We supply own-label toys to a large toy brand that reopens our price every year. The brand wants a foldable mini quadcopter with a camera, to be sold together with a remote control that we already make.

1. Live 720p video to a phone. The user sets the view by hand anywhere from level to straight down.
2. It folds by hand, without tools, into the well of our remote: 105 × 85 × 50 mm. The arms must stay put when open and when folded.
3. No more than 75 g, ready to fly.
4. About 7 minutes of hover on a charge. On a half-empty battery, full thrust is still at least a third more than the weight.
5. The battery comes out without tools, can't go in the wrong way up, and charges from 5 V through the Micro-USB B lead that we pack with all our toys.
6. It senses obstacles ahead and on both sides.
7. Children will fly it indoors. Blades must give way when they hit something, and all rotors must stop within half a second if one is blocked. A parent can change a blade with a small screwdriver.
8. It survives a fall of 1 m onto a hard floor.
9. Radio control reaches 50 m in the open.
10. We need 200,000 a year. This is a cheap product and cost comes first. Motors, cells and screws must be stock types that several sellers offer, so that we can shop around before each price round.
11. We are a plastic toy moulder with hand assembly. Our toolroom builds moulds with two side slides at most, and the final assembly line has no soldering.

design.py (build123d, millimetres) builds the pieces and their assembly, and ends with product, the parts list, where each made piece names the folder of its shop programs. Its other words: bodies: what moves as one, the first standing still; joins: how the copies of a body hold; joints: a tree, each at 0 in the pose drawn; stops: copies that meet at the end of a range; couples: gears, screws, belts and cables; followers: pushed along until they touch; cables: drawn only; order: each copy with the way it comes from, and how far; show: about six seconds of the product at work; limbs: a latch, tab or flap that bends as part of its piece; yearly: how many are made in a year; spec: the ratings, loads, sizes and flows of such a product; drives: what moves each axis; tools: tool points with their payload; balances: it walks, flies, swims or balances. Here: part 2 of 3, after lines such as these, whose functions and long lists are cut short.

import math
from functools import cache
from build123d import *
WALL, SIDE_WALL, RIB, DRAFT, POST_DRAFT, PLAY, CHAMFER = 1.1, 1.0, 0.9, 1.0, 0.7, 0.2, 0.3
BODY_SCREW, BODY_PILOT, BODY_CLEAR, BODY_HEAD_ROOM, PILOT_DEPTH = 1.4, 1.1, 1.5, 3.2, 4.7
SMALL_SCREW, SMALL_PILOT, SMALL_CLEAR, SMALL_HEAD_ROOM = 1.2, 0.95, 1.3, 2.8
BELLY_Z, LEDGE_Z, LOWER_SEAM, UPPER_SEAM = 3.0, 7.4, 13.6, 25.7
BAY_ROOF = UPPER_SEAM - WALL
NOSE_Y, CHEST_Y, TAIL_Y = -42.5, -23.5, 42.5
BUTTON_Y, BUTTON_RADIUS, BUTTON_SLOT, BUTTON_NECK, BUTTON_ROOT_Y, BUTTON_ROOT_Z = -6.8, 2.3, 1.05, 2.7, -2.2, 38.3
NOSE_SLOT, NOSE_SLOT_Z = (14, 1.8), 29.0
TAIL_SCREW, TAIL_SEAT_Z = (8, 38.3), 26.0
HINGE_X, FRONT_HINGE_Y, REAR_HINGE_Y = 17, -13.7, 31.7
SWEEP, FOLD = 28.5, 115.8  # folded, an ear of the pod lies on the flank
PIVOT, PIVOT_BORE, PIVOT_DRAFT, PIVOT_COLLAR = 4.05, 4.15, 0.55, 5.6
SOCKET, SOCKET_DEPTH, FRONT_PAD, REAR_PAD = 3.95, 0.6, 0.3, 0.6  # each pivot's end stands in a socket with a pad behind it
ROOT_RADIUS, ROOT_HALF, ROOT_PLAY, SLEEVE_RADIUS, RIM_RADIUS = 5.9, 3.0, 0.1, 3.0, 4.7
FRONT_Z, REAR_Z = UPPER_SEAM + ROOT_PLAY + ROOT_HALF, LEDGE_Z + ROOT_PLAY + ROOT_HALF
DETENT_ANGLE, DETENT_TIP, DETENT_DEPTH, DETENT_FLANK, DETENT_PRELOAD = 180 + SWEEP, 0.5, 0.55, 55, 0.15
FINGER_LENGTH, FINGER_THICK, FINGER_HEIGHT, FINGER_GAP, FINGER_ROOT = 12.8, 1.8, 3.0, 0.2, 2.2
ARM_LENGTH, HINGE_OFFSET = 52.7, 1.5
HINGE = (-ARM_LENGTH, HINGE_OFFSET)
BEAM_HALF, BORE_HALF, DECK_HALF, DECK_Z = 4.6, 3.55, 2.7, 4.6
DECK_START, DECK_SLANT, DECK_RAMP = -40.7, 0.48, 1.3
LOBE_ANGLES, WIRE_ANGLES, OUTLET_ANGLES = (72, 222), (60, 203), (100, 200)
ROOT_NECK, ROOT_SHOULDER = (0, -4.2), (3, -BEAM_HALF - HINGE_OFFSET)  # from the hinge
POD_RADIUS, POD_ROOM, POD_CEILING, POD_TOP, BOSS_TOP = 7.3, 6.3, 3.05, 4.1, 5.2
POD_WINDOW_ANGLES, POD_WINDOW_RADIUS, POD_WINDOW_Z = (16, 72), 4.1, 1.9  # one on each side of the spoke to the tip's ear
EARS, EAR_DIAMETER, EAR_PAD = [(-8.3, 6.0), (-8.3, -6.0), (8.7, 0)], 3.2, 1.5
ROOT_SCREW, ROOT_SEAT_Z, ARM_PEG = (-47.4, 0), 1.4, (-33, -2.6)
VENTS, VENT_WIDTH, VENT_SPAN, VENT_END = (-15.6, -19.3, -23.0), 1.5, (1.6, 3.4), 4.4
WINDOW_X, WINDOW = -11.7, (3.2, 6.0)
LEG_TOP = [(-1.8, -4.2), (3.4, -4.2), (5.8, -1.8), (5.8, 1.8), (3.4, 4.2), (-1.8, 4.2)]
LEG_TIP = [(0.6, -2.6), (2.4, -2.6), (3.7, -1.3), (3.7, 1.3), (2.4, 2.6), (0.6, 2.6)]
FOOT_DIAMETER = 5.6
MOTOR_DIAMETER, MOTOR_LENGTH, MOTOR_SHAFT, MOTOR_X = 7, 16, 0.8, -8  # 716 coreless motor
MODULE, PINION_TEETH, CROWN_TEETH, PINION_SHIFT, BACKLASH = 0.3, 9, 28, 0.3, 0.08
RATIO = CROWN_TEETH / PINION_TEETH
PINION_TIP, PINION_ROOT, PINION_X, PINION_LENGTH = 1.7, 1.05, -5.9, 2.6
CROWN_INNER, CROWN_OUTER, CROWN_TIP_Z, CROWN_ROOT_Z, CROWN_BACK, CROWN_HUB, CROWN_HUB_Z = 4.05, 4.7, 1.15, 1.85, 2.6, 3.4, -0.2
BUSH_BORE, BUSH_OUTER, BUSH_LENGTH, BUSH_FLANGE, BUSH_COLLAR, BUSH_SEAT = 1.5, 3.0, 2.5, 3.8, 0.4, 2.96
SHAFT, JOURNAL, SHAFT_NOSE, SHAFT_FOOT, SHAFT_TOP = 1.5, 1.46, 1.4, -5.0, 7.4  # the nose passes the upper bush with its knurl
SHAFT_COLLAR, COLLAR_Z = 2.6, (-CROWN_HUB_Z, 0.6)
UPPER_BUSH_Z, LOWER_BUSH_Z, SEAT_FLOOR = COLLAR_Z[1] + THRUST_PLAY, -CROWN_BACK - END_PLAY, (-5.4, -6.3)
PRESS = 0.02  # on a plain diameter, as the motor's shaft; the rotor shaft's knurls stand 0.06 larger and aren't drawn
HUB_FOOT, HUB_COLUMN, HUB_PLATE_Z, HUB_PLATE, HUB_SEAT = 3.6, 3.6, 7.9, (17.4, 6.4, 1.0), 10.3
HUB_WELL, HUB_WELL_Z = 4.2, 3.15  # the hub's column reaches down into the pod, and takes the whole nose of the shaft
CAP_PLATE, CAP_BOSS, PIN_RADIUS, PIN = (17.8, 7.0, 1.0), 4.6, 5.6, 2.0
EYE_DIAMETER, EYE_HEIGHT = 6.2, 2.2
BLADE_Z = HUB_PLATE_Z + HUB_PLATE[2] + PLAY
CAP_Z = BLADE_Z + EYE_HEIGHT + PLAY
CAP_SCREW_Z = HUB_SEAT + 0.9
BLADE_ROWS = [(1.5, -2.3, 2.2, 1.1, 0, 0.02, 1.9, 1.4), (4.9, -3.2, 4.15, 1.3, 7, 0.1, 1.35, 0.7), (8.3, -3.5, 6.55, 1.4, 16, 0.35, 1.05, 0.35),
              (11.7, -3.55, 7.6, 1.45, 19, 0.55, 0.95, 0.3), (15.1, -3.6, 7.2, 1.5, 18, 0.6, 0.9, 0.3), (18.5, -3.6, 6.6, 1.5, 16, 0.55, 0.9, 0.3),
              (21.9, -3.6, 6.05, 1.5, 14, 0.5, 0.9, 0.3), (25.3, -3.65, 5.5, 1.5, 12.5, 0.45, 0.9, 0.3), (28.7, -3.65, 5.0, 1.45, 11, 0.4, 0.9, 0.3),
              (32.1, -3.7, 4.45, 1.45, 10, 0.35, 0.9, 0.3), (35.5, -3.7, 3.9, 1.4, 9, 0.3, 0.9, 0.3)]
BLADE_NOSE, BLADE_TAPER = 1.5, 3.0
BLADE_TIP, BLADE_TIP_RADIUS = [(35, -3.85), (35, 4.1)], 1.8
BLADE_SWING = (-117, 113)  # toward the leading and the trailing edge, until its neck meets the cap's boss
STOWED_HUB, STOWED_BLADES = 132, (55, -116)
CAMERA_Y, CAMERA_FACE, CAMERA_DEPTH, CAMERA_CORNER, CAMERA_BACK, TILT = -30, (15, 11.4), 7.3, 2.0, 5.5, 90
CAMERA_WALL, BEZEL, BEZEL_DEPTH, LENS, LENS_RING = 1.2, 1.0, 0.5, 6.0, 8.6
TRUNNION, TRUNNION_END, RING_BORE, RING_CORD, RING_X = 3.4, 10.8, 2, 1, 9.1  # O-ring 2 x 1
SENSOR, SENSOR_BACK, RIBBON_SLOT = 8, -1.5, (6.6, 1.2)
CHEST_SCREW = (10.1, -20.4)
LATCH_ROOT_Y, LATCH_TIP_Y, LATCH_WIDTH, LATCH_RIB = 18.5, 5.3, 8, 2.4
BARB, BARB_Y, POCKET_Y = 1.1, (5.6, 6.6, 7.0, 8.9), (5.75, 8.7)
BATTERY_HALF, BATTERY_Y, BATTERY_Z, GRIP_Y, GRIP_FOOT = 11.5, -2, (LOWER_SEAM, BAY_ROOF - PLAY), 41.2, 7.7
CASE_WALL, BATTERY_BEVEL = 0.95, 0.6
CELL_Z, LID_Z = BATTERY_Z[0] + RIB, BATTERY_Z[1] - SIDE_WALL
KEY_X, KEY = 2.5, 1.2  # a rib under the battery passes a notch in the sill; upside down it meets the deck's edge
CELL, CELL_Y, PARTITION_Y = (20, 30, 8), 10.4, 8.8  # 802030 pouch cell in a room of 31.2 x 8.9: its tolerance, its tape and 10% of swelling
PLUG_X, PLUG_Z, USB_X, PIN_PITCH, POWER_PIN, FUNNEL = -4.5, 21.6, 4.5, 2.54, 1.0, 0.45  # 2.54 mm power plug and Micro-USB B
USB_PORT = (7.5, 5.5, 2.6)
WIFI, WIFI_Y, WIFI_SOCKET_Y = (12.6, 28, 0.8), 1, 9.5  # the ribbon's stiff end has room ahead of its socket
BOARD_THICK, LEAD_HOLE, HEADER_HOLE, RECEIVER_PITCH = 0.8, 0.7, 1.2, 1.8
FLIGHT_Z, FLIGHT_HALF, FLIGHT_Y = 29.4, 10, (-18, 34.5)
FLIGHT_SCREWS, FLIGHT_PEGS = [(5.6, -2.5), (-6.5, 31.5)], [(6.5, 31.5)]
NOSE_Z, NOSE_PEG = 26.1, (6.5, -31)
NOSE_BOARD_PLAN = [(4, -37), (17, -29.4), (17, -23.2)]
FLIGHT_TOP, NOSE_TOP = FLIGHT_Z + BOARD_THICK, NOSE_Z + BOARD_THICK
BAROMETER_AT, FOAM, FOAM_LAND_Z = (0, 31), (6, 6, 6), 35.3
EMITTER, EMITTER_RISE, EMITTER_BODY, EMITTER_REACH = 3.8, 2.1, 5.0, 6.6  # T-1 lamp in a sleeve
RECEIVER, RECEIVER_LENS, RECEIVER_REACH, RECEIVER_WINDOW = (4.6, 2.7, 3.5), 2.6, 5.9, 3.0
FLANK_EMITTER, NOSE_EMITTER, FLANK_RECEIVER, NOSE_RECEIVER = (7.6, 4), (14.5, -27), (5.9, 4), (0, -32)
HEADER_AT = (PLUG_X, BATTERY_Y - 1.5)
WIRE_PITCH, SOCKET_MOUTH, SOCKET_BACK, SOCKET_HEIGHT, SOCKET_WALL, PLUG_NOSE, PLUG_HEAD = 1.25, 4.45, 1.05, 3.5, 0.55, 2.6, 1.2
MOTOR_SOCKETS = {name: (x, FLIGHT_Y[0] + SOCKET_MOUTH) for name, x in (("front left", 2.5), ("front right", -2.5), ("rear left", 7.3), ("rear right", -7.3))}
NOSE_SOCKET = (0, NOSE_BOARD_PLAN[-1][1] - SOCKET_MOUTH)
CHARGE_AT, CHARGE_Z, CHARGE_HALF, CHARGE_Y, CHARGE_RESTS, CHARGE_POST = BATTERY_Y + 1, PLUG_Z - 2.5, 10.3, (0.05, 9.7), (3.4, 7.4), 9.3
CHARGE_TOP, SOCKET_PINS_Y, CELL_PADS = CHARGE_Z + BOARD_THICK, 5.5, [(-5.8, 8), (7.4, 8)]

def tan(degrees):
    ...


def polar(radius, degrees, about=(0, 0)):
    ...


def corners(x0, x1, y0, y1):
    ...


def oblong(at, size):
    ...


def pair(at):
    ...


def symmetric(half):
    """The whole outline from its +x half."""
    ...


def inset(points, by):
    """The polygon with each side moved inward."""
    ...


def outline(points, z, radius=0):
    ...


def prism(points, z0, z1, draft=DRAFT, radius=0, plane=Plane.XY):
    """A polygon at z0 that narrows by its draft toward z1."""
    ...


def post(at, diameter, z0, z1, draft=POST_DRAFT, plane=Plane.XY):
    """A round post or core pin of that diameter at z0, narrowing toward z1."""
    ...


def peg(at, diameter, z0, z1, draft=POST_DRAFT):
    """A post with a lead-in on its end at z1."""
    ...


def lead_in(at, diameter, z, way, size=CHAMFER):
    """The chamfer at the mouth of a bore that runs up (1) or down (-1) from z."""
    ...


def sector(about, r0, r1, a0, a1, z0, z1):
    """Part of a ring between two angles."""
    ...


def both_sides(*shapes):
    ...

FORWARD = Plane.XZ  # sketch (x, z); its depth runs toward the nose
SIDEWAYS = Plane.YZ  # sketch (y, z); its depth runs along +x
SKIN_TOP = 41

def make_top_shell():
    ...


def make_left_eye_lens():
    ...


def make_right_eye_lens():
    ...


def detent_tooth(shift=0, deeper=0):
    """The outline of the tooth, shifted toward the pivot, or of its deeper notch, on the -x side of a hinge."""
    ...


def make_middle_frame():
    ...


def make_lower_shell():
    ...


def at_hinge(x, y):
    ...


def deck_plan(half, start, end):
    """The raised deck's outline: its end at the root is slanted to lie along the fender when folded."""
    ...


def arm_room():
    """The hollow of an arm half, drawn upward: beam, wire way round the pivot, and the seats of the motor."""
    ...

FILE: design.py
@cache
def arm_half():
    """What the upper and the lower half share, drawn upward."""
    first, last = LOBE_ANGLES
    with BuildPart() as half:
        with BuildSketch():
            with BuildLine():
                ThreePointArc(*(polar(ROOT_RADIUS, a, HINGE) for a in (first, 150, last)))
                Polyline(polar(ROOT_RADIUS, last, HINGE), at_hinge(*ROOT_NECK), at_hinge(*ROOT_SHOULDER), (-4, -BEAM_HALF), (-4, BEAM_HALF),
                         (HINGE[0] + 4.4, BEAM_HALF), polar(ROOT_RADIUS, first, HINGE))
            make_face()
        extrude(amount=ROOT_HALF, taper=DRAFT / 2)
        edge = BEAM_HALF - ROOT_HALF * tan(DRAFT / 2)
        add(Solid.make_loft([outline(deck_plan(edge, DECK_START - DECK_RAMP, -4), ROOT_HALF), outline(deck_plan(DECK_HALF, DECK_START, -5.2), DECK_Z)], ruled=True))
        with BuildSketch(Plane.XY.offset(ROOT_HALF + 2)):
            with Locations([(x, side * sum(VENT_SPAN) / 2) for x in VENTS for side in (1, -1)]):
                RectangleRounded(VENT_WIDTH, VENT_SPAN[1] - VENT_SPAN[0], 0.5)
        extrude(amount=-3.5, mode=Mode.SUBTRACT)
        with BuildSketch(Plane.XY.offset(ROOT_HALF + 2)):  # each vent runs on down the bevel, to a ledge
            with Locations([(x, side * (VENT_SPAN[0] + 1 + VENT_END) / 2) for x in VENTS for side in (1, -1)]):
                RectangleRounded(VENT_WIDTH, VENT_END - VENT_SPAN[0] - 1, 0.3)
        extrude(amount=-1.9, mode=Mode.SUBTRACT)
        add([post(HINGE, PIVOT_BORE, 0, ROOT_HALF, 0), lead_in(HINGE, PIVOT_BORE, ROOT_HALF, -1)], mode=Mode.SUBTRACT)
    return half.part


def ears(height):
    """The three screw ears of a pod, each tied to its wall."""
    with BuildSketch() as plan:
        for x, y in EARS:
            root = (x + 2, y * 0.6) if y else (POD_RADIUS - 0.5, 0)
            SlotCenterPoint(((x + root[0]) / 2, (y + root[1]) / 2), (x, y), EAR_DIAMETER)
    return [Solid.extrude_taper(face, face.normal_at() * height, DRAFT) for face in (f if f.normal_at().Z > 0 else -f for f in plan.sketch.faces())]


def wire_outlet():
    return sector(HINGE, RIM_RADIUS - 0.5, ROOT_RADIUS + 0.5, *OUTLET_ANGLES, 0, ROOT_HALF - SIDE_WALL)


@cache
def make_arm_top_a():
    collar, boss, seat = HUB_WELL / 2 + RIB, BUSH_OUTER / 2 + SIDE_WALL, UPPER_BUSH_Z + BUSH_COLLAR
    first, last = POD_WINDOW_ANGLES
    with BuildPart() as top:
        add(arm_half())
        with BuildSketch(Plane.XZ):
            Polygon((0, 0), (POD_RADIUS, 0), (POD_RADIUS - 0.05, POD_CEILING), (POD_RADIUS - 1, POD_TOP), (collar + 0.6, POD_TOP), (collar, BOSS_TOP), (0, BOSS_TOP), align=None)
        revolve(axis=Axis.Z)
        add(ears(EAR_PAD))
        add([arm_room(), wire_outlet(), post((0, 0), 2 * POD_ROOM, 0, POD_CEILING, DRAFT)], mode=Mode.SUBTRACT)
        with BuildSketch(Plane.XZ):  # the upper bush's boss
            Polygon((0, seat), (boss, seat), (boss + 0.7, POD_CEILING + 0.2), (0, POD_CEILING + 0.2), align=None)
        revolve(axis=Axis.Z)
        add([sector((0, 0), POD_WINDOW_RADIUS, POD_RADIUS + 1, *angles, POD_WINDOW_Z, BOSS_TOP) for angles in ((first, last), (-last, -first))], mode=Mode.SUBTRACT)
        add(prism(oblong((WINDOW_X, 0), WINDOW), 2, BOSS_TOP, 0, 0.3), mode=Mode.SUBTRACT)
        add([post(at, SMALL_CLEAR, 0, BOSS_TOP, 0) for at in (*EARS, ROOT_SCREW)], mode=Mode.SUBTRACT)
        add([post(ROOT_SCREW, SMALL_HEAD_ROOM, ROOT_SEAT_Z, DECK_Z, 0), post(ARM_PEG, 1.35, 0, 2.2, 0)], mode=Mode.SUBTRACT)
        add([post((0, 0), BUSH_SEAT, 0, BOSS_TOP, 0), lead_in((0, 0), BUSH_SEAT, seat, 1, 0.15), post((0, 0), HUB_WELL, BOSS_TOP, HUB_WELL_Z, DRAFT)], mode=Mode.SUBTRACT)
    return top.part


def make_arm_top_b():
    return make_arm_top_a().mirror(Plane.XZ)


@cache
def arm_bottom():
    """The lower half without its leg. It is drawn upward and turned over."""
    seat = BUSH_COLLAR - LOWER_BUSH_Z
    with BuildPart() as bottom:
        add(arm_half())
        add(post((0, 0), 2 * POD_RADIUS, 0, DECK_Z, DRAFT))
        add(ears(DECK_Z - 0.4))
        add([arm_room(), post((0, 0), 2 * POD_ROOM, 0, BORE_HALF, DRAFT)], mode=Mode.SUBTRACT)
        add([post((0, 0), BUSH_OUTER + 2 * SIDE_WALL, DECK_Z - 0.5, seat), peg(ARM_PEG, 1.2, 0, -1.5, 0)])
        add([post(at, SMALL_PILOT, 0, DECK_Z, 0) for at in (*EARS, ROOT_SCREW)], mode=Mode.SUBTRACT)
        add([Pos(*HINGE) * Rot(0, 0, a - 180) * prism(detent_tooth(deeper=0.2), 0, ROOT_HALF, 0) for a in (DETENT_ANGLE, DETENT_ANGLE - FOLD)], mode=Mode.SUBTRACT)
    return bottom.part.mirror(Plane.XY)


def lower_bush_seat():
    """It reaches down into the top of the leg or foot."""
    return [post((0, 0), BUSH_SEAT, 0, SEAT_FLOOR[0], 0), lead_in((0, 0), BUSH_SEAT, LOWER_BUSH_Z - BUSH_COLLAR, -1, 0.15)]


def leg_channel():
    """The hollow of a front leg, open toward the body."""
    levels, reach = [], POD_RADIUS + 2
    for plan, z in ((LEG_TOP, -DECK_Z), (LEG_TIP, -FRONT_Z)):
        inner = inset(plan, SIDE_WALL + 0.05)[1:5]
        flare = (inner[0][0] + reach) * tan(DRAFT)
        levels.append(outline([(-reach, inner[0][1] - flare), *inner, (-reach, inner[-1][1] + flare)], z))
    ceiling = [(-reach - 1, SEAT_FLOOR[1] + 0.2), (POD_RADIUS, SEAT_FLOOR[1] - 0.2), (POD_RADIUS, -FRONT_Z - 1), (-reach - 1, -FRONT_Z - 1)]
    return Solid.make_loft(levels, ruled=True) & prism(ceiling, -9, 9, 0, plane=FORWARD)


@cache
def make_front_arm_bottom_a():
    with BuildPart() as bottom:
        add(arm_bottom())
        add(Solid.make_loft([outline(LEG_TOP, -DECK_Z), outline(LEG_TIP, -FRONT_Z)], ruled=True))
        add(post((0, 0), BUSH_OUTER + 2 * SIDE_WALL, -DECK_Z, SEAT_FLOOR[1] - 0.5))
        add([leg_channel(), *lower_bush_seat()], mode=Mode.SUBTRACT)
    return bottom.part


def make_front_arm_bottom_b():
    return make_front_arm_bottom_a().mirror(Plane.XZ)


@cache
def make_rear_arm_bottom_a():
    with BuildPart() as bottom:
        add(arm_bottom())
        add(post((0, 0), FOOT_DIAMETER, -DECK_Z, -REAR_Z, 3))
        add([post((0, 0), FOOT_DIAMETER - 2.5, -REAR_Z, SEAT_FLOOR[1]), *lower_bush_seat()], mode=Mode.SUBTRACT)
    return bottom.part


def make_rear_arm_bottom_b():
    return make_rear_arm_bottom_a().mirror(Plane.XZ)


# ================================================================ gears and shaft
BASE_RADIUS = MODULE * PINION_TEETH / 2 * math.cos(math.radians(20))


def pressure_angle(radius):
    return math.acos(min(1, BASE_RADIUS / radius))


def half_tooth(radius):
    """Half the angle of a pinion tooth at that radius, in radians, without backlash."""
    involute = lambda a: math.tan(a) - a
    return (math.pi / 2 + 2 * PINION_SHIFT * tan(20)) / PINION_TEETH + involute(math.radians(20)) - involute(pressure_angle(radius))


@cache
def make_pinion():
    radii = [BASE_RADIUS + (PINION_TIP - BASE_RADIUS) * k / 4 for k in range(5)]
    flank = [(r, math.degrees(half_tooth(r) - BACKLASH / 4 / r)) for r in radii]
    with BuildPart() as pinion:
        with BuildSketch():
            with BuildLine():
                for k in range(PINION_TEETH):
                    middle, step = -90 + k * 360 / PINION_TEETH, 360 / PINION_TEETH
                    rise, fall = ([polar(r, middle + side * a) for r, a in flank] for side in (-1, 1))
                    Line(polar(PINION_ROOT, middle - flank[0][1]), rise[0])
                    Spline(*rise)
                    Line(rise[-1], fall[-1])
                    Spline(*fall)
                    Polyline(fall[0], polar(PINION_ROOT, middle + flank[0][1]), polar(PINION_ROOT, middle + step - flank[0][1]))
            make_face()
            Circle((MOTOR_SHAFT - PRESS) / 2, mode=Mode.SUBTRACT)
        extrude(amount=PINION_LENGTH)
        add(lead_in((0, 0), MOTOR_SHAFT - PRESS, 0, 1, 0.2), mode=Mode.SUBTRACT)  # it is pressed on until it is flush with the shaft's end
    return pinion.part


def crown_tooth_section(radius):
    """At each radius a crown tooth is the rack that rolls with the pinion there."""
    rolling = radius / RATIO
    thick = rolling * (2 * math.pi / PINION_TEETH - 2 * half_tooth(rolling)) - BACKLASH / 2
    half = lambda z: thick / 2 + (z - rolling) * math.tan(pressure_angle(rolling))
    return Wire.make_polygon([(radius, side * half(z), z) for side, z in ((-1, CROWN_TIP_Z), (1, CROWN_TIP_Z), (1, CROWN_ROOT_Z), (-1, CROWN_ROOT_Z))])


@cache
def make_crown_gear():
    tooth = Solid.make_loft([crown_tooth_section(r) for r in (CROWN_INNER, CROWN_OUTER - 0.05)], ruled=True)
    with BuildPart() as gear:  # drawn teeth down, and fitted the other way up
        add([post((0, 0), 2 * CROWN_OUTER, CROWN_ROOT_Z, CROWN_BACK, 0), post((0, 0), CROWN_HUB, CROWN_ROOT_Z, CROWN_HUB_Z)])
        with PolarLocations(0, CROWN_TEETH, start_angle=180 / CROWN_TEETH):
            add(tooth)
        add([post((0, 0), SHAFT - PRESS, CROWN_HUB_Z, CROWN_BACK, 0), lead_in((0, 0), SHAFT - PRESS, CROWN_HUB_Z, 1, 0.2)], mode=Mode.SUBTRACT)
    return gear.part


@cache
def make_rotor_shaft():
    with BuildPart() as shaft:  # knurled under the crown gear, which is pressed up to the collar, and under the hub
        add([post((0, 0), JOURNAL, SHAFT_FOOT, HUB_FOOT, 0), post((0, 0), SHAFT, -CROWN_BACK, COLLAR_Z[0], 0), post((0, 0), SHAFT_COLLAR, *COLLAR_Z, 0),
             post((0, 0), SHAFT_NOSE, HUB_FOOT, SHAFT_TOP, 0)])
        ends = shaft.edges().filter_by(GeomType.CIRCLE).sort_by(Axis.Z)
        chamfer([ends[0], ends[-1]], CHAMFER)
    return shaft.part


@cache
def make_bush():
    with BuildPart() as bush:  # the flange's thrust face is at z = 0
        add([post((0, 0), BUSH_FLANGE, 0, BUSH_COLLAR, 0), post((0, 0), BUSH_OUTER, 0, BUSH_LENGTH, 0)])
        chamfer(bush.edges().sort_by(Axis.Z)[-1], CHAMFER)
        Hole(BUSH_BORE / 2)
        add(lead_in((0, 0), BUSH_BORE, 0, 1, 0.15), mode=Mode.SUBTRACT)
    return bush.part


@cache
def make_motor_can():
    with BuildPart() as can:  # the shaft leaves along +z from the face at z = 0
        add(post((0, 0), MOTOR_DIAMETER, -MOTOR_LENGTH, 0, 0))
        chamfer(can.edges().filter_by(GeomType.CIRCLE), 0.25)
        add(post((0, 0), MOTOR_SHAFT + 0.04, -MOTOR_LENGTH + 3, 0, 0), mode=Mode.SUBTRACT)
    return can.part


@cache
def make_motor_rotor():
    with BuildPart() as rotor:
        add(post((0, 0), MOTOR_SHAFT, -MOTOR_LENGTH + 3.1, PINION_X + PINION_LENGTH - MOTOR_X, 0))
        chamfer(rotor.edges().sort_by(Axis.Z)[-1], 0.15)
    return rotor.part


# ================================================================ rotor
@cache
def make_hub():
    with BuildPart() as hub:
        with BuildSketch(Plane.XY.offset(HUB_PLATE_Z)):
            SlotOverall(*HUB_PLATE[:2])
            with Locations(pair((PIN_RADIUS, 0))):
                Circle((PIN + PLAY) / 2, mode=Mode.SUBTRACT)
        extrude(amount=HUB_PLATE[2])
        add([post((0, 0), HUB_COLUMN, HUB_PLATE_Z, z) for z in (HUB_FOOT, HUB_SEAT)])
        # the shaft's end stops on the step between its seat and the screw's pilot hole
        add([post((0, 0), SHAFT_NOSE - PRESS, HUB_FOOT, SHAFT_TOP, 0), lead_in((0, 0), SHAFT_NOSE - PRESS, HUB_FOOT, 1), post((0, 0), SMALL_PILOT, HUB_FOOT, HUB_SEAT, 0)], mode=Mode.SUBTRACT)
    return hub.part


@cache
def make_hub_cap():
    top = CAP_Z + CAP_PLATE[2]
    with BuildPart() as cap:
        with BuildSketch(Plane.XY.offset(CAP_Z)):
            SlotOverall(*CAP_PLATE[:2])
        extrude(amount=CAP_PLATE[2])
        fillet(cap.edges().group_by(Axis.Z)[-1], 0.3)
        add(post((0, 0), CAP_BOSS, CAP_Z, HUB_SEAT, 0))
        add([post(at, PIN, CAP_Z, HUB_PLATE_Z, 0) for at in pair((PIN_RADIUS, 0))])
        chamfer(cap.edges().group_by(Axis.Z)[0], CHAMFER)
        add([post((0, 0), SMALL_HEAD_ROOM, CAP_SCREW_Z, top, 0), post((0, 0), SMALL_CLEAR, HUB_SEAT, top, 0)], mode=Mode.SUBTRACT)
    return cap.part


def camber_point(row, share):
    """The point of a section's mean line at that share of the chord."""
    x, lead, trail, height, pitch, camber = row[:6]
    return Vector(x, lead + share * (trail - lead), height - share * (trail - lead) * tan(pitch) + 4 * camber * share * (1 - share))


def aerofoil(row):
    """A section with an elliptic nose, and a parabolic taper to its trailing edge."""
    chord, (thick, land) = row[2] - row[1], row[6:]
    shares = [(1 - math.cos(math.pi * k / 16)) / 2 for k in range(17)]
    nose = lambda s: math.sqrt(1 - max(0, 1 - s * chord / BLADE_NOSE) ** 2)
    taper = lambda s: (thick - land) * max(0, 1 - (1 - s) * chord / BLADE_TAPER) ** 2
    halves = [Vector(0, 0, nose(s) * (thick - taper(s)) / 2) for s in shares]
    back, face = ([camber_point(row, s) + half * side for s, half in zip(shares, halves)] for side in (1, -1))
    sides = [Edge.make_spline(points, parameters=list(range(len(points)))) for points in (back, face)]
    return Wire([sides[0], Edge.make_line(back[-1], face[-1]), sides[1]])

@cache
def make_blade_a():
    """Turns clockwise, seen from above: the straight edge at -y leads. The origin is under the middle of its eye."""
    with BuildPart() as blade:
        add(Solid.make_loft([aerofoil(row) for row in BLADE_ROWS]))
        add(prism([(0, -4.5), *BLADE_TIP, (0, 11)], -8, 8, 0, BLADE_TIP_RADIUS), mode=Mode.INTERSECT)
        add(post((0, 0), EYE_DIAMETER, 0, EYE_HEIGHT, 0))
        Hole(PIN / 2 + PLAY / 2)
        add(lead_in((0, 0), PIN + PLAY, EYE_HEIGHT, -1), mode=Mode.SUBTRACT)
    return blade.part


def make_blade_b():
    return make_blade_a().mirror(Plane.XZ)


# ================================================================ camera
CAMERA_PLAN = oblong((0, 0), CAMERA_FACE)
FACE_DEPTH = CAMERA_DEPTH - BEZEL_DEPTH


def camera_room():
    return prism(inset(CAMERA_PLAN, CAMERA_WALL), 0, FACE_DEPTH - CAMERA_WALL, radius=CAMERA_CORNER - CAMERA_WALL, plane=FORWARD)


@cache
def make_camera_front():
    with BuildPart() as front:
        add(prism(CAMERA_PLAN, 0, CAMERA_DEPTH, radius=CAMERA_CORNER, plane=FORWARD))
        add([camera_room(), prism(inset(CAMERA_PLAN, BEZEL + 0.1), FACE_DEPTH, CAMERA_DEPTH, 0, CAMERA_CORNER - BEZEL, FORWARD)], mode=Mode.SUBTRACT)
        add(post((0, 0), LENS_RING, FACE_DEPTH, CAMERA_DEPTH - 0.15, 40, FORWARD))
        add([post((0, 0), LENS + 0.1, 0, CAMERA_DEPTH, 0, FORWARD), post((0, 0), LENS + 1.2, CAMERA_DEPTH, FACE_DEPTH - 0.2, 40, FORWARD)], mode=Mode.SUBTRACT)
        # ribs beside the sensor, and trunnions with grooves for the friction rings
        add(both_sides(prism(corners(SENSOR / 2 + 0.05, CAMERA_FACE[0] / 2 - 0.5, -0.5, 0.5), FACE_DEPTH - 0.5, 3.2, 0, plane=FORWARD),
                       post((0, 0), TRUNNION, CAMERA_FACE[0] / 2 - CAMERA_WALL, TRUNNION_END, 0, SIDEWAYS)))
        groove = [post((0, 0), d, RING_X - 0.7, RING_X + 0.7, 0, SIDEWAYS) for d in (TRUNNION + 1, RING_BORE)]
        add(both_sides(groove[0] - groove[1]), mode=Mode.SUBTRACT)
    return front.part


def camera_back_form(depth):
    return prism(inset(CAMERA_PLAN, depth + 0.1), 0, -CAMERA_BACK - 1, radius=CAMERA_CORNER - depth, plane=FORWARD) & post((0, 0), 2 * (CAMERA_BACK - depth), -9, 9, 0, SIDEWAYS)


@cache
def make_camera_back():
    lip = CAMERA_FACE[1] / 2 - CAMERA_WALL - 0.05
    with BuildPart() as back:
        add(camera_back_form(0))
        add(camera_back_form(SIDE_WALL), mode=Mode.SUBTRACT)
        for side in (1, -1):
            add(prism(corners(-4, 4, side * (lip - 0.9), side * lip), -2.9, 0.9, 0, plane=FORWARD))
            add(post((side * 3, side * 2.2), 1.6, -4.4, -SENSOR_BACK, plane=FORWARD))
        add([post((0, 0), TRUNNION + 0.1, 5.5 * side, 9 * side, 0, SIDEWAYS) for side in (1, -1)], mode=Mode.SUBTRACT)
        add(prism(oblong((0, 0), RIBBON_SLOT), -3, -CAMERA_BACK - 1, 0, plane=FORWARD), mode=Mode.SUBTRACT)
    return back.part


def make_camera_module():
    with BuildPart() as module:
        add(prism(oblong((0, 0), (SENSOR, SENSOR)), -SENSOR_BACK, 4.5, 0, plane=FORWARD))
        add([post((0, 0), LENS + 1, 4.5, FACE_DEPTH - CAMERA_WALL, 0, FORWARD), post((0, 0), LENS, 4.5, FACE_DEPTH - 0.3, 0, FORWARD)])
        add(Solid.make_sphere(4, Plane((0, -FACE_DEPTH + 3.8, 0))) & post((0, 0), LENS - 1, 5, 9, 0, FORWARD))
    return module.part


def make_friction_ring():
    with BuildPart() as ring:
        Torus((RING_BORE + RING_CORD) / 2, RING_CORD / 2)
    return ring.part


# ================================================================ battery
TRAY_PLAN = corners(-BATTERY_HALF, BATTERY_HALF, BATTERY_Y, GRIP_Y + 0.8)


def tray_room():
    room = prism(inset(TRAY_PLAN, CASE_WALL), LID_Z, CELL_Z, 0.6)
    sockets = [prism(oblong((x, BATTERY_Y), (width, 4)), LID_Z, CHARGE_TOP - 0.3, 2) for x, width in ((PLUG_X, 6.0), (USB_X, 8.4))]
    return [room, *sockets]


def grip_recess(reach=3):
    return prism(corners(-BATTERY_HALF + 1.2, BATTERY_HALF - 1.2, GRIP_FOOT + 1.2, LID_Z - 0.3), -TAIL_Y - reach, -TAIL_Y + 0.3, 0, 0.8, FORWARD)


@cache
def make_battery_tray():
    grip = corners(-BATTERY_HALF - 0.1, BATTERY_HALF + 0.1, GRIP_Y, TAIL_Y + 0.2)
    bed, floor = BATTERY_Z[0], BATTERY_Z[0] + 0.5
    with BuildPart() as tray:
        add(prism(TRAY_PLAN, LID_Z, bed, 0.6))
        chamfer(tray.edges().group_by(Axis.Z)[0].sort_by(Axis.Y)[:3], BATTERY_BEVEL)
        add([prism(grip, LID_Z, GRIP_FOOT, 0.5), prism(grip, LID_Z, BATTERY_Z[1], 0)])
        add(prism(corners(KEY_X - KEY / 2, KEY_X + KEY / 2, BATTERY_Y + 0.8, GRIP_Y + 0.5), floor, bed - KEY))
        add([*tray_room(), grip_recess()], mode=Mode.SUBTRACT)
        # the wall between cell and charge board, notched for the cell's leads, and the board's rests
        add(prism(corners(0.5 - BATTERY_HALF, BATTERY_HALF - 0.5, PARTITION_Y, PARTITION_Y + SIDE_WALL), floor, CHARGE_TOP + 1, 0.55))
        add([prism(oblong((x, PARTITION_Y + SIDE_WALL / 2), (1.8, 1.6)), CHARGE_TOP + 1, CELL_Z + 0.8) for x, _ in CELL_PADS], mode=Mode.SUBTRACT)
        add(both_sides(*(prism(corners(CHARGE_HALF - 1, BATTERY_HALF - 0.5, CHARGE_AT + y - 0.6, CHARGE_AT + y + 0.6), floor, CHARGE_Z, POST_DRAFT) for y in CHARGE_RESTS)))
    return tray.part


def latch_pocket():
    return prism(corners(-LATCH_WIDTH / 2 - 0.4, LATCH_WIDTH / 2 + 0.4, *POCKET_Y), BATTERY_Z[1], BATTERY_Z[1] - BARB, 0)


@cache
def make_battery_lid():
    plan = corners(-BATTERY_HALF, BATTERY_HALF, BATTERY_Y, GRIP_Y - 0.05)
    with BuildPart() as lid:
        add(prism(plan, LID_Z, BATTERY_Z[1], 0))
        chamfer(lid.edges().group_by(Axis.Z)[-1].sort_by(Axis.Y)[0], CHAMFER)
        add(both_sides(prism(corners(BATTERY_HALF - 1.9, BATTERY_HALF - 1, CELL_Y, GRIP_Y - 0.3), LID_Z, LID_Z - 0.6, 0),
                       post((CHARGE_POST, CHARGE_AT + CHARGE_RESTS[1]), 1.6, LID_Z, CHARGE_TOP)))
        add(prism(inset(corners(-LATCH_WIDTH / 2 - 0.4, LATCH_WIDTH / 2 + 0.4, *POCKET_Y), -SIDE_WALL), LID_Z, LID_Z - BARB, 0))
        add(latch_pocket(), mode=Mode.SUBTRACT)
    return lid.part


def make_cell():
    with BuildPart() as cell:
        Box(*CELL, align=(Align.CENTER, Align.MIN, Align.MIN))
        fillet(cell.edges().filter_by(Axis.Y), 1.5)
    return cell.part


def make_battery_socket():
    """On the charge board, with z = 0 at its top. Funnels lead the header's pins into the contacts that grip them."""
    face = BATTERY_Y - CHARGE_AT
    with BuildPart() as socket:
        add(prism(corners(-2.8, 2.8, face, face + 5.5), 0, LID_Z - CHARGE_TOP, 0))
        for x in (-PIN_PITCH / 2, PIN_PITCH / 2):
            add([post((x, SOCKET_PINS_Y), POWER_PIN, -BOARD_THICK - 0.6, 2, 0), prism(corners(x - 0.35, x + 0.35, face + 5, SOCKET_PINS_Y), 1.2, 2, 0)])
            axis = (x, PLUG_Z - CHARGE_TOP)
            add([post(axis, POWER_PIN, -face, -face - 4.5, 0, FORWARD), FORWARD * lead_in(axis, POWER_PIN, -face, -1, FUNNEL)], mode=Mode.SUBTRACT)
    return socket.part


def make_usb_port():
    """Micro-USB B, on the charge board, with z = 0 at its top. Its mouth is flush with the battery's front."""
    width, depth, height = USB_PORT
    face = BATTERY_Y - CHARGE_AT
    with BuildPart() as port:
        add(prism(corners(-width / 2, width / 2, face, face + depth), 0, height, 0))
        add(prism(oblong((0, height / 2), (width - 0.6, height - 0.7)), 0.8 - face - depth, 1 - face, 0, plane=FORWARD), mode=Mode.SUBTRACT)
    return port.part


# ================================================================ boards and sensors
def make_battery_header():
    """Hangs under the flight board; z = 0 is the board's underside."""
    drop = PLUG_Z - FLIGHT_Z
    with BuildPart() as header:
        add(prism(oblong((0, 0), (2 * PIN_PITCH, 2.5)), 0, drop - 1.3, 0))
        for x in (-PIN_PITCH / 2, PIN_PITCH / 2):
            add([post((x, 0), POWER_PIN, 0, BOARD_THICK + 0.6, 0), FORWARD * peg((x, drop), POWER_PIN, 0, -5, 0)])
    return header.part


def socket_plan(poles):
    half = (poles - 1) * WIRE_PITCH / 2 + 1.5
    return corners(-half, half, -SOCKET_MOUTH, SOCKET_BACK)


def plug_nose(poles, grip=0):
    """What a plug puts into its socket, with the key that lets it in one way only."""
    half, end = socket_plan(poles)[1][0] - SOCKET_WALL, PLUG_NOSE - SOCKET_MOUTH
    return [prism(corners(-half - grip, half + grip, -SOCKET_MOUTH, end), SOCKET_WALL, SOCKET_HEIGHT - SOCKET_WALL, 0),
            prism(corners(half - 1, half - 0.3, -SOCKET_MOUTH, end), SOCKET_HEIGHT / 2, SOCKET_HEIGHT, 0)]


@cache
def make_wire_socket(poles):
    """Opens toward -y; the origin is on top of its board, in the middle of the row of pins."""
    with BuildPart() as socket:
        add(prism(socket_plan(poles), 0, SOCKET_HEIGHT, 0))
        add(plug_nose(poles), mode=Mode.SUBTRACT)
        add([prism(oblong(at, (0.35, 0.35)), 0, -BOARD_THICK - 0.2, 0) for at in lead_holes((0, 0), (1, 0), poles, WIRE_PITCH)])
    return socket.part


@cache
def make_wire_plug(poles):
    """As it sits in its socket, which grips its sides; its contacts aren't drawn."""
    half = socket_plan(poles)[1][0]
    with BuildPart() as plug:
        add([*plug_nose(poles, PRESS), prism(corners(-half, half, -SOCKET_MOUTH - PLUG_HEAD, -SOCKET_MOUTH), CHAMFER, SOCKET_HEIGHT - CHAMFER, 0)])
    return plug.part


@cache
def make_infrared_emitter():
    """Looks along +x; z = 0 is the top of its board, and the leads are bent down at the origin."""
    with BuildPart() as emitter:
        add(post((0, EMITTER_RISE), EMITTER, EMITTER_REACH - EMITTER_BODY, EMITTER_REACH, 0, SIDEWAYS))
        add(post((0, EMITTER_RISE), 3, EMITTER_REACH - 1.5, EMITTER_REACH, 0, SIDEWAYS), mode=Mode.SUBTRACT)
        add(Solid.make_sphere(1.4, Plane((EMITTER_REACH - 1.5, 0, EMITTER_RISE), z_dir=(1, 0, 0)), 0, 90))
        for side in (1, -1):
            add(prism(oblong((0, side * PIN_PITCH / 2), (0.45, 0.45)), -BOARD_THICK - 0.2, EMITTER_RISE, 0))
            add(prism(oblong((side * PIN_PITCH / 2, EMITTER_RISE), (0.45, 0.45)), -0.225, 2, 0, plane=SIDEWAYS))
    return emitter.part


@cache
def make_infrared_receiver():
    """Looks along -y; z = 0 is the face of its board, and the leads are bent down at the origin."""
    width, depth, height = RECEIVER
    with BuildPart() as receiver:
        add(prism(corners(-width / 2, width / 2, -RECEIVER_REACH, depth - RECEIVER_REACH), 0, height, 0))
        add(Solid.make_sphere(RECEIVER_LENS / 2, Plane((0, -RECEIVER_REACH, NOSE_SLOT_Z - NOSE_TOP))))
        for k in (-1, 0, 1):
            add(prism(oblong((k * RECEIVER_PITCH, 0), (0.45, 0.45)), -BOARD_THICK - 0.2, 1.6, 0))
            add(prism(corners(k * RECEIVER_PITCH - 0.225, k * RECEIVER_PITCH + 0.225, depth - RECEIVER_REACH, 0), 1.2, 1.6, 0))
    return receiver.part


def lead_holes(at, along, count=2, pitch=PIN_PITCH):
    return [(at[0] + along[0] * pitch * (k - (count - 1) / 2), at[1] + along[1] * pitch * (k - (count - 1) / 2)) for k in range(count)]


def circuit_board(plan, holes):
    with BuildPart() as board:
        add(prism(plan, 0, BOARD_THICK, 0))
        for diameter, places in holes:
            with Locations(places):
                Hole(diameter / 2)
    return board.part


# Pads: motor sockets (supply, switched), Wi-Fi lead (supply, ground, data), nose lead and its socket (supply, ground, eyes, emitters, receiver), antenna
PAD_PITCH = 1.7
MOTOR_PADS = {name: lead_holes(at, (1, 0), 2, WIRE_PITCH) for name, at in MOTOR_SOCKETS.items()}
WIFI_PADS = lead_holes((-5.9, -7.6), (1, 0), 3, PAD_PITCH)
LINK_PADS = lead_holes((5.2, -5.6), (1, 0), 5, PAD_PITCH)
NOSE_PADS = lead_holes(NOSE_SOCKET, (1, 0), 5, WIRE_PITCH)
ANTENNA_PAD = (8.7, 27.6)
HEADER_PADS, NOSE_RECEIVER_PADS = lead_holes(HEADER_AT, (1, 0)), lead_holes(NOSE_RECEIVER, (1, 0), 3, RECEIVER_PITCH)
FLANK_RECEIVER_PADS = [lead_holes(at, (0, way), 3, RECEIVER_PITCH) for at, way in zip(pair(FLANK_RECEIVER), (-1, 1))]
FLANK_EMITTER_PADS = [lead_holes(at, (0, 1)) for at in pair(FLANK_EMITTER)]
NOSE_EMITTER_PADS = [lead_holes(at, (1, 0)) for at in pair(NOSE_EMITTER)]
SOCKET_PADS = lead_holes((PLUG_X, SOCKET_PINS_Y), (1, 0))
FLIGHT_PLAN, CHARGE_PLAN = corners(-FLIGHT_HALF, FLIGHT_HALF, *FLIGHT_Y), corners(-CHARGE_HALF, CHARGE_HALF, *CHARGE_Y)


def make_flight_board():
    leads = [*WIFI_PADS, *LINK_PADS, ANTENNA_PAD, *sum([*FLANK_EMITTER_PADS, *FLANK_RECEIVER_PADS, *MOTOR_PADS.values()], [])]
    return circuit_board(FLIGHT_PLAN, [(BODY_CLEAR, FLIGHT_SCREWS), (SMALL_CLEAR, FLIGHT_PEGS), (LEAD_HOLE, leads), (HEADER_HOLE, HEADER_PADS)])


def make_nose_board():
    leads = [*NOSE_PADS, *NOSE_RECEIVER_PADS, *sum(NOSE_EMITTER_PADS, [])]
    return circuit_board(symmetric(NOSE_BOARD_PLAN), [(SMALL_CLEAR, pair(NOSE_PEG)), (LEAD_HOLE, leads)])


def make_charge_board():
    return circuit_board(CHARGE_PLAN, [(HEADER_HOLE, SOCKET_PADS + CELL_PADS)])


def make_barometer_pad():
    """Taped to the land in the roof. Closing the shell presses its bare underside over the barometer; it is drawn before that squeeze."""
    with BuildPart() as pad:
        with BuildSketch():
            RectangleRounded(*FOAM[:2], 0.5)
        extrude(amount=FOAM[2])
    return pad.part


WIFI_SOCKET = Pos(0, WIFI_SOCKET_Y, WIFI[2]) * Rot(0, 0, 180)


def make_wifi_module():
    with BuildPart() as module:
        Box(*WIFI, align=(Align.CENTER, Align.CENTER, Align.MIN))
        add([prism(corners(-5, 5, -5, 8), WIFI[2], 2.4, 0), prism(corners(-4.5, 4.5, -12.5, -9), WIFI[2], 2.0, 0)])  # shield and ribbon socket
        add(WIFI_SOCKET * make_wire_socket(3) & prism(oblong((0, 0), WIFI), 0, 2 * SOCKET_HEIGHT, 0))
    return module.part


@cache
def make_screw(diameter, length):
    head, height = {BODY_SCREW: (2.7, 1.16), SMALL_SCREW: (2.3, 1.0)}[diameter]
    point = 0.8 * diameter
    with BuildPart() as screw:
        with BuildSketch(Plane.XZ):
            Polygon((0, -length), (0.1 * diameter, -length), (diameter / 2, point - length), (diameter / 2, 0), (head / 2, 0), (head / 2, 0.55 * height), (0.33 * head, height), (0, height), align=None)
        revolve(axis=Axis.Z)
        add([prism(oblong((0, 0), size), height, height - 0.55, 8) for size in ((0.55 * head, 0.35), (0.35, 0.55 * head))], mode=Mode.SUBTRACT)
    return screw.part


# ================================================================ placing
class Arm:
    """Where an arm stands: hand is 1 for A (its rotor turns clockwise) and -1 for B; hub and blades are the rotor's angles at rest."""

    def __init__(self, name, side, front, hub, blades):
        self.name, self.side, self.front, self.hub, self.blades = name, side, front, hub, blades
        self.hand = side if front else -side
        self.hinge = Vector(side * HINGE_X, FRONT_HINGE_Y if front else REAR_HINGE_Y, FRONT_Z if front else REAR_Z)
        self.heading = (0 if side > 0 else 180) - self.hand * SWEEP
        self.place = Pos(self.hinge) * Rot(0, 0, self.heading) * Pos(ARM_LENGTH, -self.hand * HINGE_OFFSET)
        self.rotor = Pos(self.place.position) * Rot(0, 0, hub)
        self.motor = self.place * Location(SIDEWAYS)
        self.pins = [self.rotor * Rot(0, 0, 180 * k) * Pos(PIN_RADIUS, 0, BLADE_Z) * Rot(0, 0, swing) for k, swing in enumerate(blades)]

    def point(self, x, y, z=0):
        return list((self.place * Pos(x, self.hand * y, z)).position)

    def way(self, x, y, z=0):
        return list(Vector(x, self.hand * y, z).rotate(Axis.Z, self.heading))


ARMS = [Arm("front left", 1, True, 7, (101, 93)), Arm("front right", -1, True, 18, (99, 114)),
        Arm("rear left", 1, False, 102, (99, 108)), Arm("rear right", -1, False, -15, (80, 29))]
FRONT_LEFT, FRONT_RIGHT, REAR_LEFT, REAR_RIGHT = ARMS
UPSIDE_DOWN = Rot(180, 0, 0)
CAMERA = Pos(0, CAMERA_Y, LOWER_SEAM)
WIFI_PLACE, NOSE_LINK = Pos(0, WIFI_Y, BELLY_Z + WALL), Pos(*NOSE_SOCKET, NOSE_TOP) * Rot(0, 0, 180)
MOTOR_LINKS = [Pos(*MOTOR_SOCKETS[arm.name], FLIGHT_TOP) for arm in ARMS]
BODY_SCREWS = [((HINGE_X, FRONT_HINGE_Y), BAY_ROOF - FRONT_PAD), (TAIL_SCREW, TAIL_SEAT_Z), ((HINGE_X, REAR_HINGE_Y), LEDGE_Z - WALL - REAR_PAD), (CHEST_SCREW, LOWER_SEAM - WALL)]

if __name__ == "__main__":
    assembly = Compound(children=[
        Location() * make_middle_frame(),  # Middle frame-1
        Location() * make_top_shell(),  # Top shell-1
        Location() * make_lower_shell(),  # Lower shell-1
        Location() * make_left_eye_lens(),  # Left eye lens-1
        Location() * make_right_eye_lens(),  # Right eye lens-1
        *[Pos(*at, z) * UPSIDE_DOWN * make_screw(BODY_SCREW, 5) for place, z in BODY_SCREWS for at in pair(place)],  # Body screw
        *[arm.place * make_arm_top_a() for arm in (FRONT_LEFT, REAR_RIGHT)],  # Arm top A
        *[arm.place * make_arm_top_b() for arm in (FRONT_RIGHT, REAR_LEFT)],  # Arm top B
        FRONT_LEFT.place * make_front_arm_bottom_a(),  # Front arm bottom A-1
        FRONT_RIGHT.place * make_front_arm_bottom_b(),  # Front arm bottom B-1
        REAR_RIGHT.place * make_rear_arm_bottom_a(),  # Rear arm bottom A-1
        REAR_LEFT.place * make_rear_arm_bottom_b(),  # Rear arm bottom B-1
        *[Pos(*arm.point(*at, z)) * make_screw(SMALL_SCREW, 4) for arm in ARMS for at, z in (*((ear, EAR_PAD) for ear in EARS), (ROOT_SCREW, ROOT_SEAT_Z))],  # Arm screw
        *[arm.motor * Pos(0, 0, MOTOR_X) * make_motor_can() for arm in ARMS],  # Motor can
        *[arm.motor * Pos(0, 0, MOTOR_X) * make_motor_rotor() for arm in ARMS],  # Motor rotor
        *[arm.motor * Pos(0, 0, PINION_X) * make_pinion() for arm in ARMS],  # Pinion
        *[arm.place * UPSIDE_DOWN * make_crown_gear() for arm in ARMS],  # Crown gear
        *[arm.place * make_rotor_shaft() for arm in ARMS],  # Rotor shaft
        *[arm.place * seat * make_bush() for arm in ARMS for seat in (Pos(0, 0, LOWER_BUSH_Z) * UPSIDE_DOWN, Pos(0, 0, UPPER_BUSH_Z))],  # Bush
        *[arm.rotor * make_hub() for arm in ARMS],  # Hub
        *[arm.rotor * make_hub_cap() for arm in ARMS],  # Hub cap
        *[arm.rotor * Pos(0, 0, CAP_SCREW_Z) * make_screw(SMALL_SCREW, 3.5) for arm in ARMS],  # Hub screw
        *[pin * make_blade_a() for arm in (FRONT_LEFT, REAR_RIGHT) for pin in arm.pins],  # Blade A
        *[pin * make_blade_b() for arm in (FRONT_RIGHT, REAR_LEFT) for pin in arm.pins],  # Blade B
        CAMERA * make_camera_front(),  # Camera front-1
        CAMERA * make_camera_back(),  # Camera back-1
        CAMERA * make_camera_module(),  # Camera module-1
        *[CAMERA * Pos(side * RING_X, 0, 0) * Rot(0, 90, 0) * make_friction_ring() for side in (1, -1)],  # Friction ring
        Location() * make_battery_tray(),  # Battery tray-1
        Location() * make_battery_lid(),  # Battery lid-1
        Pos(0, CELL_Y, CELL_Z) * make_cell(),  # Cell-1
        Pos(0, CHARGE_AT, CHARGE_Z) * make_charge_board(),  # Charge board-1
        Pos(PLUG_X, CHARGE_AT, CHARGE_TOP) * make_battery_socket(),  # Battery socket-1
        Pos(USB_X, CHARGE_AT, CHARGE_TOP) * make_usb_port(),  # USB port-1
        Pos(0, 0, FLIGHT_Z) * make_flight_board(),  # Flight board-1
        *[Pos(*at, FLIGHT_TOP) * make_screw(BODY_SCREW, 4) for at in FLIGHT_SCREWS],  # Board screw
        Pos(*HEADER_AT, FLIGHT_Z) * make_battery_header(),  # Battery header-1
        Pos(*BAROMETER_AT, FLIGHT_TOP) * make_barometer_pad(),  # Barometer pad-1
        Pos(0, 0, NOSE_Z) * make_nose_board(),  # Nose board-1
        *[Pos(*at, FLIGHT_TOP) * Rot(0, 0, turn) * make_infrared_emitter() for at, turn in zip(pair(FLANK_EMITTER), (0, 180))],  # Infrared emitter
        *[Pos(*at, NOSE_TOP) * Rot(0, 0, -90) * make_infrared_emitter() for at in pair(NOSE_EMITTER)],  # Infrared emitter
        Pos(*NOSE_RECEIVER, NOSE_TOP) * make_infrared_receiver(),  # Infrared receiver-1
        *[Pos(*at, FLIGHT_Z) * Rot(0, 0, turn) * UPSIDE_DOWN * make_infrared_receiver() for at, turn in zip(pair(FLANK_RECEIVER), (-90, 90))],  # Infrared receiver
        WIFI_PLACE * make_wifi_module(),  # Wi-Fi module-1
        WIFI_PLACE * WIFI_SOCKET * make_wire_plug(3),  # Wi-Fi plug-1
        *[place * make_wire_socket(2) for place in MOTOR_LINKS],  # Motor socket
        *[place * make_wire_plug(2) for place in MOTOR_LINKS],  # Motor plug
        NOSE_LINK * make_wire_socket(5),  # Nose socket-1
        NOSE_LINK * make_wire_plug(5),  # Nose plug-1
    ])

# ================================================================ product
BLACK = "#1c1d1f plastic"
MADE = {"Middle frame": ("ABS", BLACK), "Top shell": ("ABS", BLACK), "Lower shell": ("ABS", BLACK),
        "Left eye lens": ("PC", "#22a04a plastic"), "Right eye lens": ("PC", "#22a04a plastic"),
        **{f"{name} {hand}": ("ABS", BLACK) for name in ("Arm top", "Front arm bottom", "Rear arm bottom") for hand in "AB"},
        "Pinion": ("acetal (POM)", "white plastic"), "Crown gear": ("PA6", "white plastic"), "Rotor shaft": ("stainless steel 304", "stainless steel"),
        "Hub": ("ABS", BLACK), "Hub cap": ("ABS", BLACK), "Blade A": ("PP", BLACK), "Blade B": ("PP", BLACK),
        "Camera front": ("ABS", BLACK), "Camera back": ("ABS", BLACK), "Battery tray": ("ABS", BLACK), "Battery lid": ("ABS", BLACK),
        "Flight board": ("FR4", "black plastic"), "Nose board": ("FR4", "black plastic"), "Charge board": ("FR4", "black plastic"),
        "Barometer pad": ("foam", "dark grey foam")}
MOTOR = "coreless DC motor 716, 3.7 V 4 W, 60000 rpm, 2.4 mN m at stall, with plain 0.8 shaft"
BOUGHT = {
    "Body screw": {"bought": "TAPPING 1.4x5"}, "Board screw": {"bought": "TAPPING 1.4x4"},
    "Arm screw": {"bought": "TAPPING 1.2x4", "finish": "blackened steel"}, "Hub screw": {"bought": "TAPPING 1.2x3.5"},
    "Motor can": {"bought": MOTOR, "finish": "nickel", "material": "steel", "grams": 2.7},
    "Motor rotor": {"bought": MOTOR, "finish": "steel", "material": "steel", "grams": 0.06},  # the shaft alone; the winding's mass is with the can
    "Bush": {"bought": "flanged plain bush 1.5 x 3 x 2.5, oiled sintered bronze", "finish": "bronze", "material": "bronze", "grams": 0.1},
    "Friction ring": {"bought": "ORING 2x1"},
    "Camera module": {"bought": "camera module 8 x 8, 720p, 3.3 V 0.2 W, with lens and ribbon", "finish": "#0b1418 plastic", "material": "plastic", "grams": 0.4},
    "Wi-Fi module": {"bought": "Wi-Fi video module 2.4 GHz, 3.7 V 0.8 W", "finish": "blue plastic", "material": "FR4", "grams": 1.0},
    "Cell": {"bought": "lithium-polymer pouch cell 802030, 3.7 V 400 mAh 25 C", "finish": "aluminium", "material": "aluminium laminate", "grams": 9},
    "Battery socket": {"bought": "2-pin right-angle power socket 2.54 mm with funnelled gold-plated contacts for 1 mm pins, 9 A, 15 A peak", "finish": "black plastic", "material": "PA6", "grams": 0.15},
    "USB port": {"bought": "Micro-USB B socket, surface-mounted, 5 V 1 A", "finish": "nickel", "material": "steel", "grams": 0.25},
    "Battery header": {"bought": "2-pin right-angle power plug 2.54 mm with pointed gold-plated 1 mm pins, 9 A, 15 A peak", "finish": "black plastic", "material": "PA6", "grams": 0.2},
    **{f"{name} {part}": {"bought": f"{poles}-pin keyed wire-to-board {part} 1.25 mm with brass contacts, {rating}", "finish": "white plastic", "material": "PA6", "grams": grams}
       for name, part, poles, rating, grams in (("Motor", "socket", 2, "2.5 A, 3.6 A peak", 0.09), ("Motor", "plug", 2, "2.5 A, 3.6 A peak", 0.04),
                                                ("Nose", "socket", 5, "1 A", 0.17), ("Nose", "plug", 5, "1 A", 0.08), ("Wi-Fi", "plug", 3, "1 A", 0.05))},
    "Infrared emitter": {"bought": "infrared LED 3 mm, 940 nm, 1.3 V 20 mA, in a black sleeve", "finish": "#101018 plastic", "material": "epoxy", "grams": 0.1},
    "Infrared receiver": {"bought": "infrared receiver 38 kHz with open-collector output, 3 V 1 mA", "finish": "#101018 plastic", "material": "epoxy", "grams": 0.15}}

bodies = {"frame": ["Middle frame-1"],
          "camera": ["Camera front-1", "Camera back-1", "Camera module-1", "Friction ring-1", "Friction ring-2"],
          "battery": ["Battery tray-1", "Battery lid-1", "Cell-1", "Charge board-1", "Battery socket-1", "USB port-1"]}
MOTOR_SOCKET_COPIES, MOTOR_PLUG_COPIES = ([f"Motor {part}-{n}" for n in (1, 2, 3, 4)] for part in ("socket", "plug"))
joins = [["Left eye lens-1", "Top shell-1", "glue"], ["Right eye lens-1", "Top shell-1", "glue"],
         ["Camera back-1", "Camera front-1", "glue"], ["Battery lid-1", "Battery tray-1", "weld"], ["Cell-1", "Battery tray-1", "glue"],
         ["Wi-Fi module-1", "Lower shell-1", "glue"], ["Barometer pad-1", "Top shell-1", "glue"], ["Battery socket-1", "Charge board-1", "solder"], ["USB port-1", "Charge board-1", "solder"],
         *[[part, "Flight board-1", "solder"] for part in ("Battery header-1", "Infrared emitter-1", "Infrared emitter-2", "Infrared receiver-2", "Infrared receiver-3", *MOTOR_SOCKET_COPIES)],
         *[[part, "Nose board-1", "solder"] for part in ("Infrared receiver-1", "Infrared emitter-3", "Infrared emitter-4", "Nose socket-1")],
         *[[plug, socket, "press"] for plug, socket in (*zip(MOTOR_PLUG_COPIES, MOTOR_SOCKET_COPIES), ("Nose plug-1", "Nose socket-1"), ("Wi-Fi plug-1", "Wi-Fi module-1"))]]
X, Y, Z = [1, 0, 0], [0, 1, 0], [0, 0, 1]
DOWN, FORE = [0, 0, -1], [0, -1, 0]
BATTERY_TRAVEL = 47
joints = [{"name": "camera tilt", "type": "hinge", "on": "frame", "moves": "camera", "at": [0, CAMERA_Y, LOWER_SEAM], "axis": X, "range": [0, TILT],
           "holds_by": ["Friction ring-1", "Lower shell-1"]},
          {"name": "battery", "type": "slide", "on": "frame", "moves": "battery", "at": [0, TAIL_Y, PLUG_Z], "axis": Y, "range": [0, BATTERY_TRAVEL],
           "comes_out": True, "holds_by": ["Middle frame-1", "Battery lid-1"]}]
stops = [{"joint": "camera tilt", "at": 0, "between": ["Camera front-1", "Middle frame-1"]},
         {"joint": "camera tilt", "at": TILT, "between": ["Camera front-1", "Lower shell-1"]},
         {"joint": "battery", "at": 0, "between": ["Battery tray-1", "Lower shell-1"]}]
limbs = [{"name": "battery latch", "of": "Middle frame-1", "box": [[-LATCH_WIDTH / 2 - 0.4, LATCH_TIP_Y - 0.4, BAY_ROOF - BARB - 0.3], [LATCH_WIDTH / 2 + 0.4, LATCH_ROOT_Y - 0.5, UPPER_SEAM + 0.3]],
          "at": [0, LATCH_ROOT_Y, UPPER_SEAM - WALL / 2], "axis": [-1, 0, 0], "range": [0, 4.8]},
         {"name": "power button", "of": "Top shell-1", "box": [[-BUTTON_RADIUS - 0.03, BUTTON_Y - BUTTON_RADIUS - 0.03, FLIGHT_TOP], [BUTTON_RADIUS + 0.03, BUTTON_ROOT_Y - 0.5, SKIN_TOP]],
          "at": [0, BUTTON_ROOT_Y, BUTTON_ROOT_Z], "axis": X, "range": [0, 2.9]}]  # the gap and the switch's stroke
followers = [{"joint": "battery latch", "between": ["battery latch", "Battery lid-1"], "toward": -1}]
couples, drives, cables, arm_steps = [], [], [], []

# A rotor hovers at 9,100 rpm with 0.16 N and 1.2 mN m. Full throttle gives 11,200 rpm and 1.5 times the weight on a half-empty cell, 12,000 rpm and 1.75 on a full one.
# At stall the motor gives 2.4 mN m, less what its leads lose, and the gears pass 85% of it
ROTOR_RPM, ROTOR_RATED, ROTOR_PEAK = 11700, 0.0016, 0.0055


def put(*copies, way=Z, travel=20):
    return {"put": list(copies), "from": list(way), "travel": travel}


def group(name, first, *steps):
    return {"group": name, "steps": [{"put": first}, *steps]}


def stowed(arm):
    """Joint values that lay an arm's blades along it."""
    turn = (arm.heading + arm.hand * STOWED_HUB - arm.hub + 180) % 360 - 180
    return {f"{arm.name} rotor": turn, **{f"{arm.name} blade {k + 1}": arm.hand * STOWED_BLADES[k] - arm.blades[k] for k in (0, 1)}}


def straight(arm):
    return {f"{arm.name} blade {k + 1}": -arm.blades[k] for k in (0, 1)}

for n, arm in enumerate(ARMS, 1):
    name, letter, rank = arm.name, "AB"[arm.hand < 0], 1 if arm.front else 2
    top, bottom = f"Arm top {letter}-{rank}", f"{'Front' if arm.front else 'Rear'} arm bottom {letter}-1"
    can, armature, pinion, crown, shaft, hub, cap, hub_screw = (f"{piece}-{n}" for piece in ("Motor can", "Motor rotor", "Pinion", "Crown gear", "Rotor shaft", "Hub", "Hub cap", "Hub screw"))
    screws, bushes = [f"Arm screw-{4 * n - k}" for k in range(4)], [f"Bush-{2 * n - 1}", f"Bush-{2 * n}"]
    blades, seat = [f"Blade {letter}-{2 * rank - 1}", f"Blade {letter}-{2 * rank}"], "Middle frame-1" if arm.front else "Lower shell-1"
    bodies |= {f"{name} arm": [top, bottom, can, *screws, *bushes], f"{name} motor": [armature, pinion], f"{name} rotor": [shaft, crown, hub, cap, hub_screw],
               f"{name} blade 1": blades[:1], f"{name} blade 2": blades[1:]}
    joins += [[bushes[0], bottom, "press"], [bushes[1], top, "press"], [pinion, armature, "press"], [crown, shaft, "press"], [hub, shaft, "press"]]
    # the rear arm folds first; the front one lies over it
    below = REAR_LEFT if arm.side > 0 else REAR_RIGHT
    first = {**stowed(below), f"{below.name} fold": FOLD} if arm.front else {}
    joints += [{"name": f"{name} fold", "type": "hinge", "on": "frame", "moves": f"{name} arm", "at": list(arm.hinge), "axis": [0, 0, arm.hand], "range": [0, FOLD],
                "after": {**stowed(arm), **first}, "lifted": True, "holds_by": [f"{name} detent", bottom]},
               {"name": f"{name} rotor", "type": "hinge", "on": f"{name} arm", "moves": f"{name} rotor", "at": arm.point(0, 0), "axis": Z},
               {"name": f"{name} motor", "type": "hinge", "on": f"{name} arm", "moves": f"{name} motor", "at": arm.point(MOTOR_X, 0), "axis": arm.way(1, 0)}]
    stops += [{"joint": f"{name} fold", "at": angle, "between": [bottom, seat]} for angle in (0, FOLD)]
    for k in (0, 1):
        swing = sorted(arm.hand * angle - arm.blades[k] for angle in BLADE_SWING)
        joints.append({"name": f"{name} blade {k + 1}", "type": "hinge", "on": f"{name} rotor", "moves": f"{name} blade {k + 1}", "at": list(arm.pins[k].position), "axis": Z,
                       "range": swing, "after": {f"{name} blade {2 - k}": -arm.blades[1 - k]}, "holds_by": "load"})
        stops += [{"joint": f"{name} blade {k + 1}", "at": angle, "between": [blades[k], cap]} for angle in swing]
    couples.append({"follows": f"{name} motor", "drive": f"{name} rotor", "ratio": -RATIO, "between": [pinion, crown]})
    drives.append({"joint": f"{name} rotor", "by": [can, armature], "rated": ROTOR_RATED, "peak": ROTOR_PEAK, "speed": ROTOR_RPM * 6, "brake": False})
    inward, floor = (1 if arm.front else -1), arm.hinge.Z - ROOT_HALF - ROOT_PLAY
    finger_x = HINGE_X - ROOT_RADIUS - FINGER_GAP - FINGER_THICK / 2
    reach = [sorted(arm.side * (finger_x + dx) for dx in (-FINGER_THICK / 2 - 0.4, FINGER_THICK / 2 + 1)), sorted(arm.hinge.Y + inward * dy for dy in (-1.6, FINGER_LENGTH - 0.5)), [floor - 0.05, floor + FINGER_HEIGHT + 0.2]]
    limbs.append({"name": f"{name} detent", "of": seat, "box": [list(corner) for corner in zip(*reach)],
                  "at": [arm.side * finger_x, arm.hinge.Y + inward * FINGER_LENGTH, floor + FINGER_HEIGHT / 2], "axis": [0, 0, -arm.hand], "range": [0, 3.4]})
    followers.append({"joint": f"{name} detent", "between": [f"{name} detent", bottom], "toward": -1})
    arm_steps += [group(f"{name} motor", [can, armature], put(pinion, way=arm.way(1, 0), travel=5)),
                  group(f"{name} shaft", [shaft], put(crown, way=DOWN, travel=8)),
                  group(f"{name} cover", [top], put(bushes[1], way=DOWN, travel=8)),
                  group(f"{name} arm", [bottom], put(bushes[0]), put(f"@{name} shaft"), put(f"@{name} motor"), put(f"@{name} cover"), put(*screws),
                        put(hub), put(*blades), put(cap), put(hub_screw))]


def plug_in(*copies, way):
    return {"put": list(copies), "path": [list(Vector(way) * (PLUG_NOSE + 0.1)), [0, 0, 15]]}
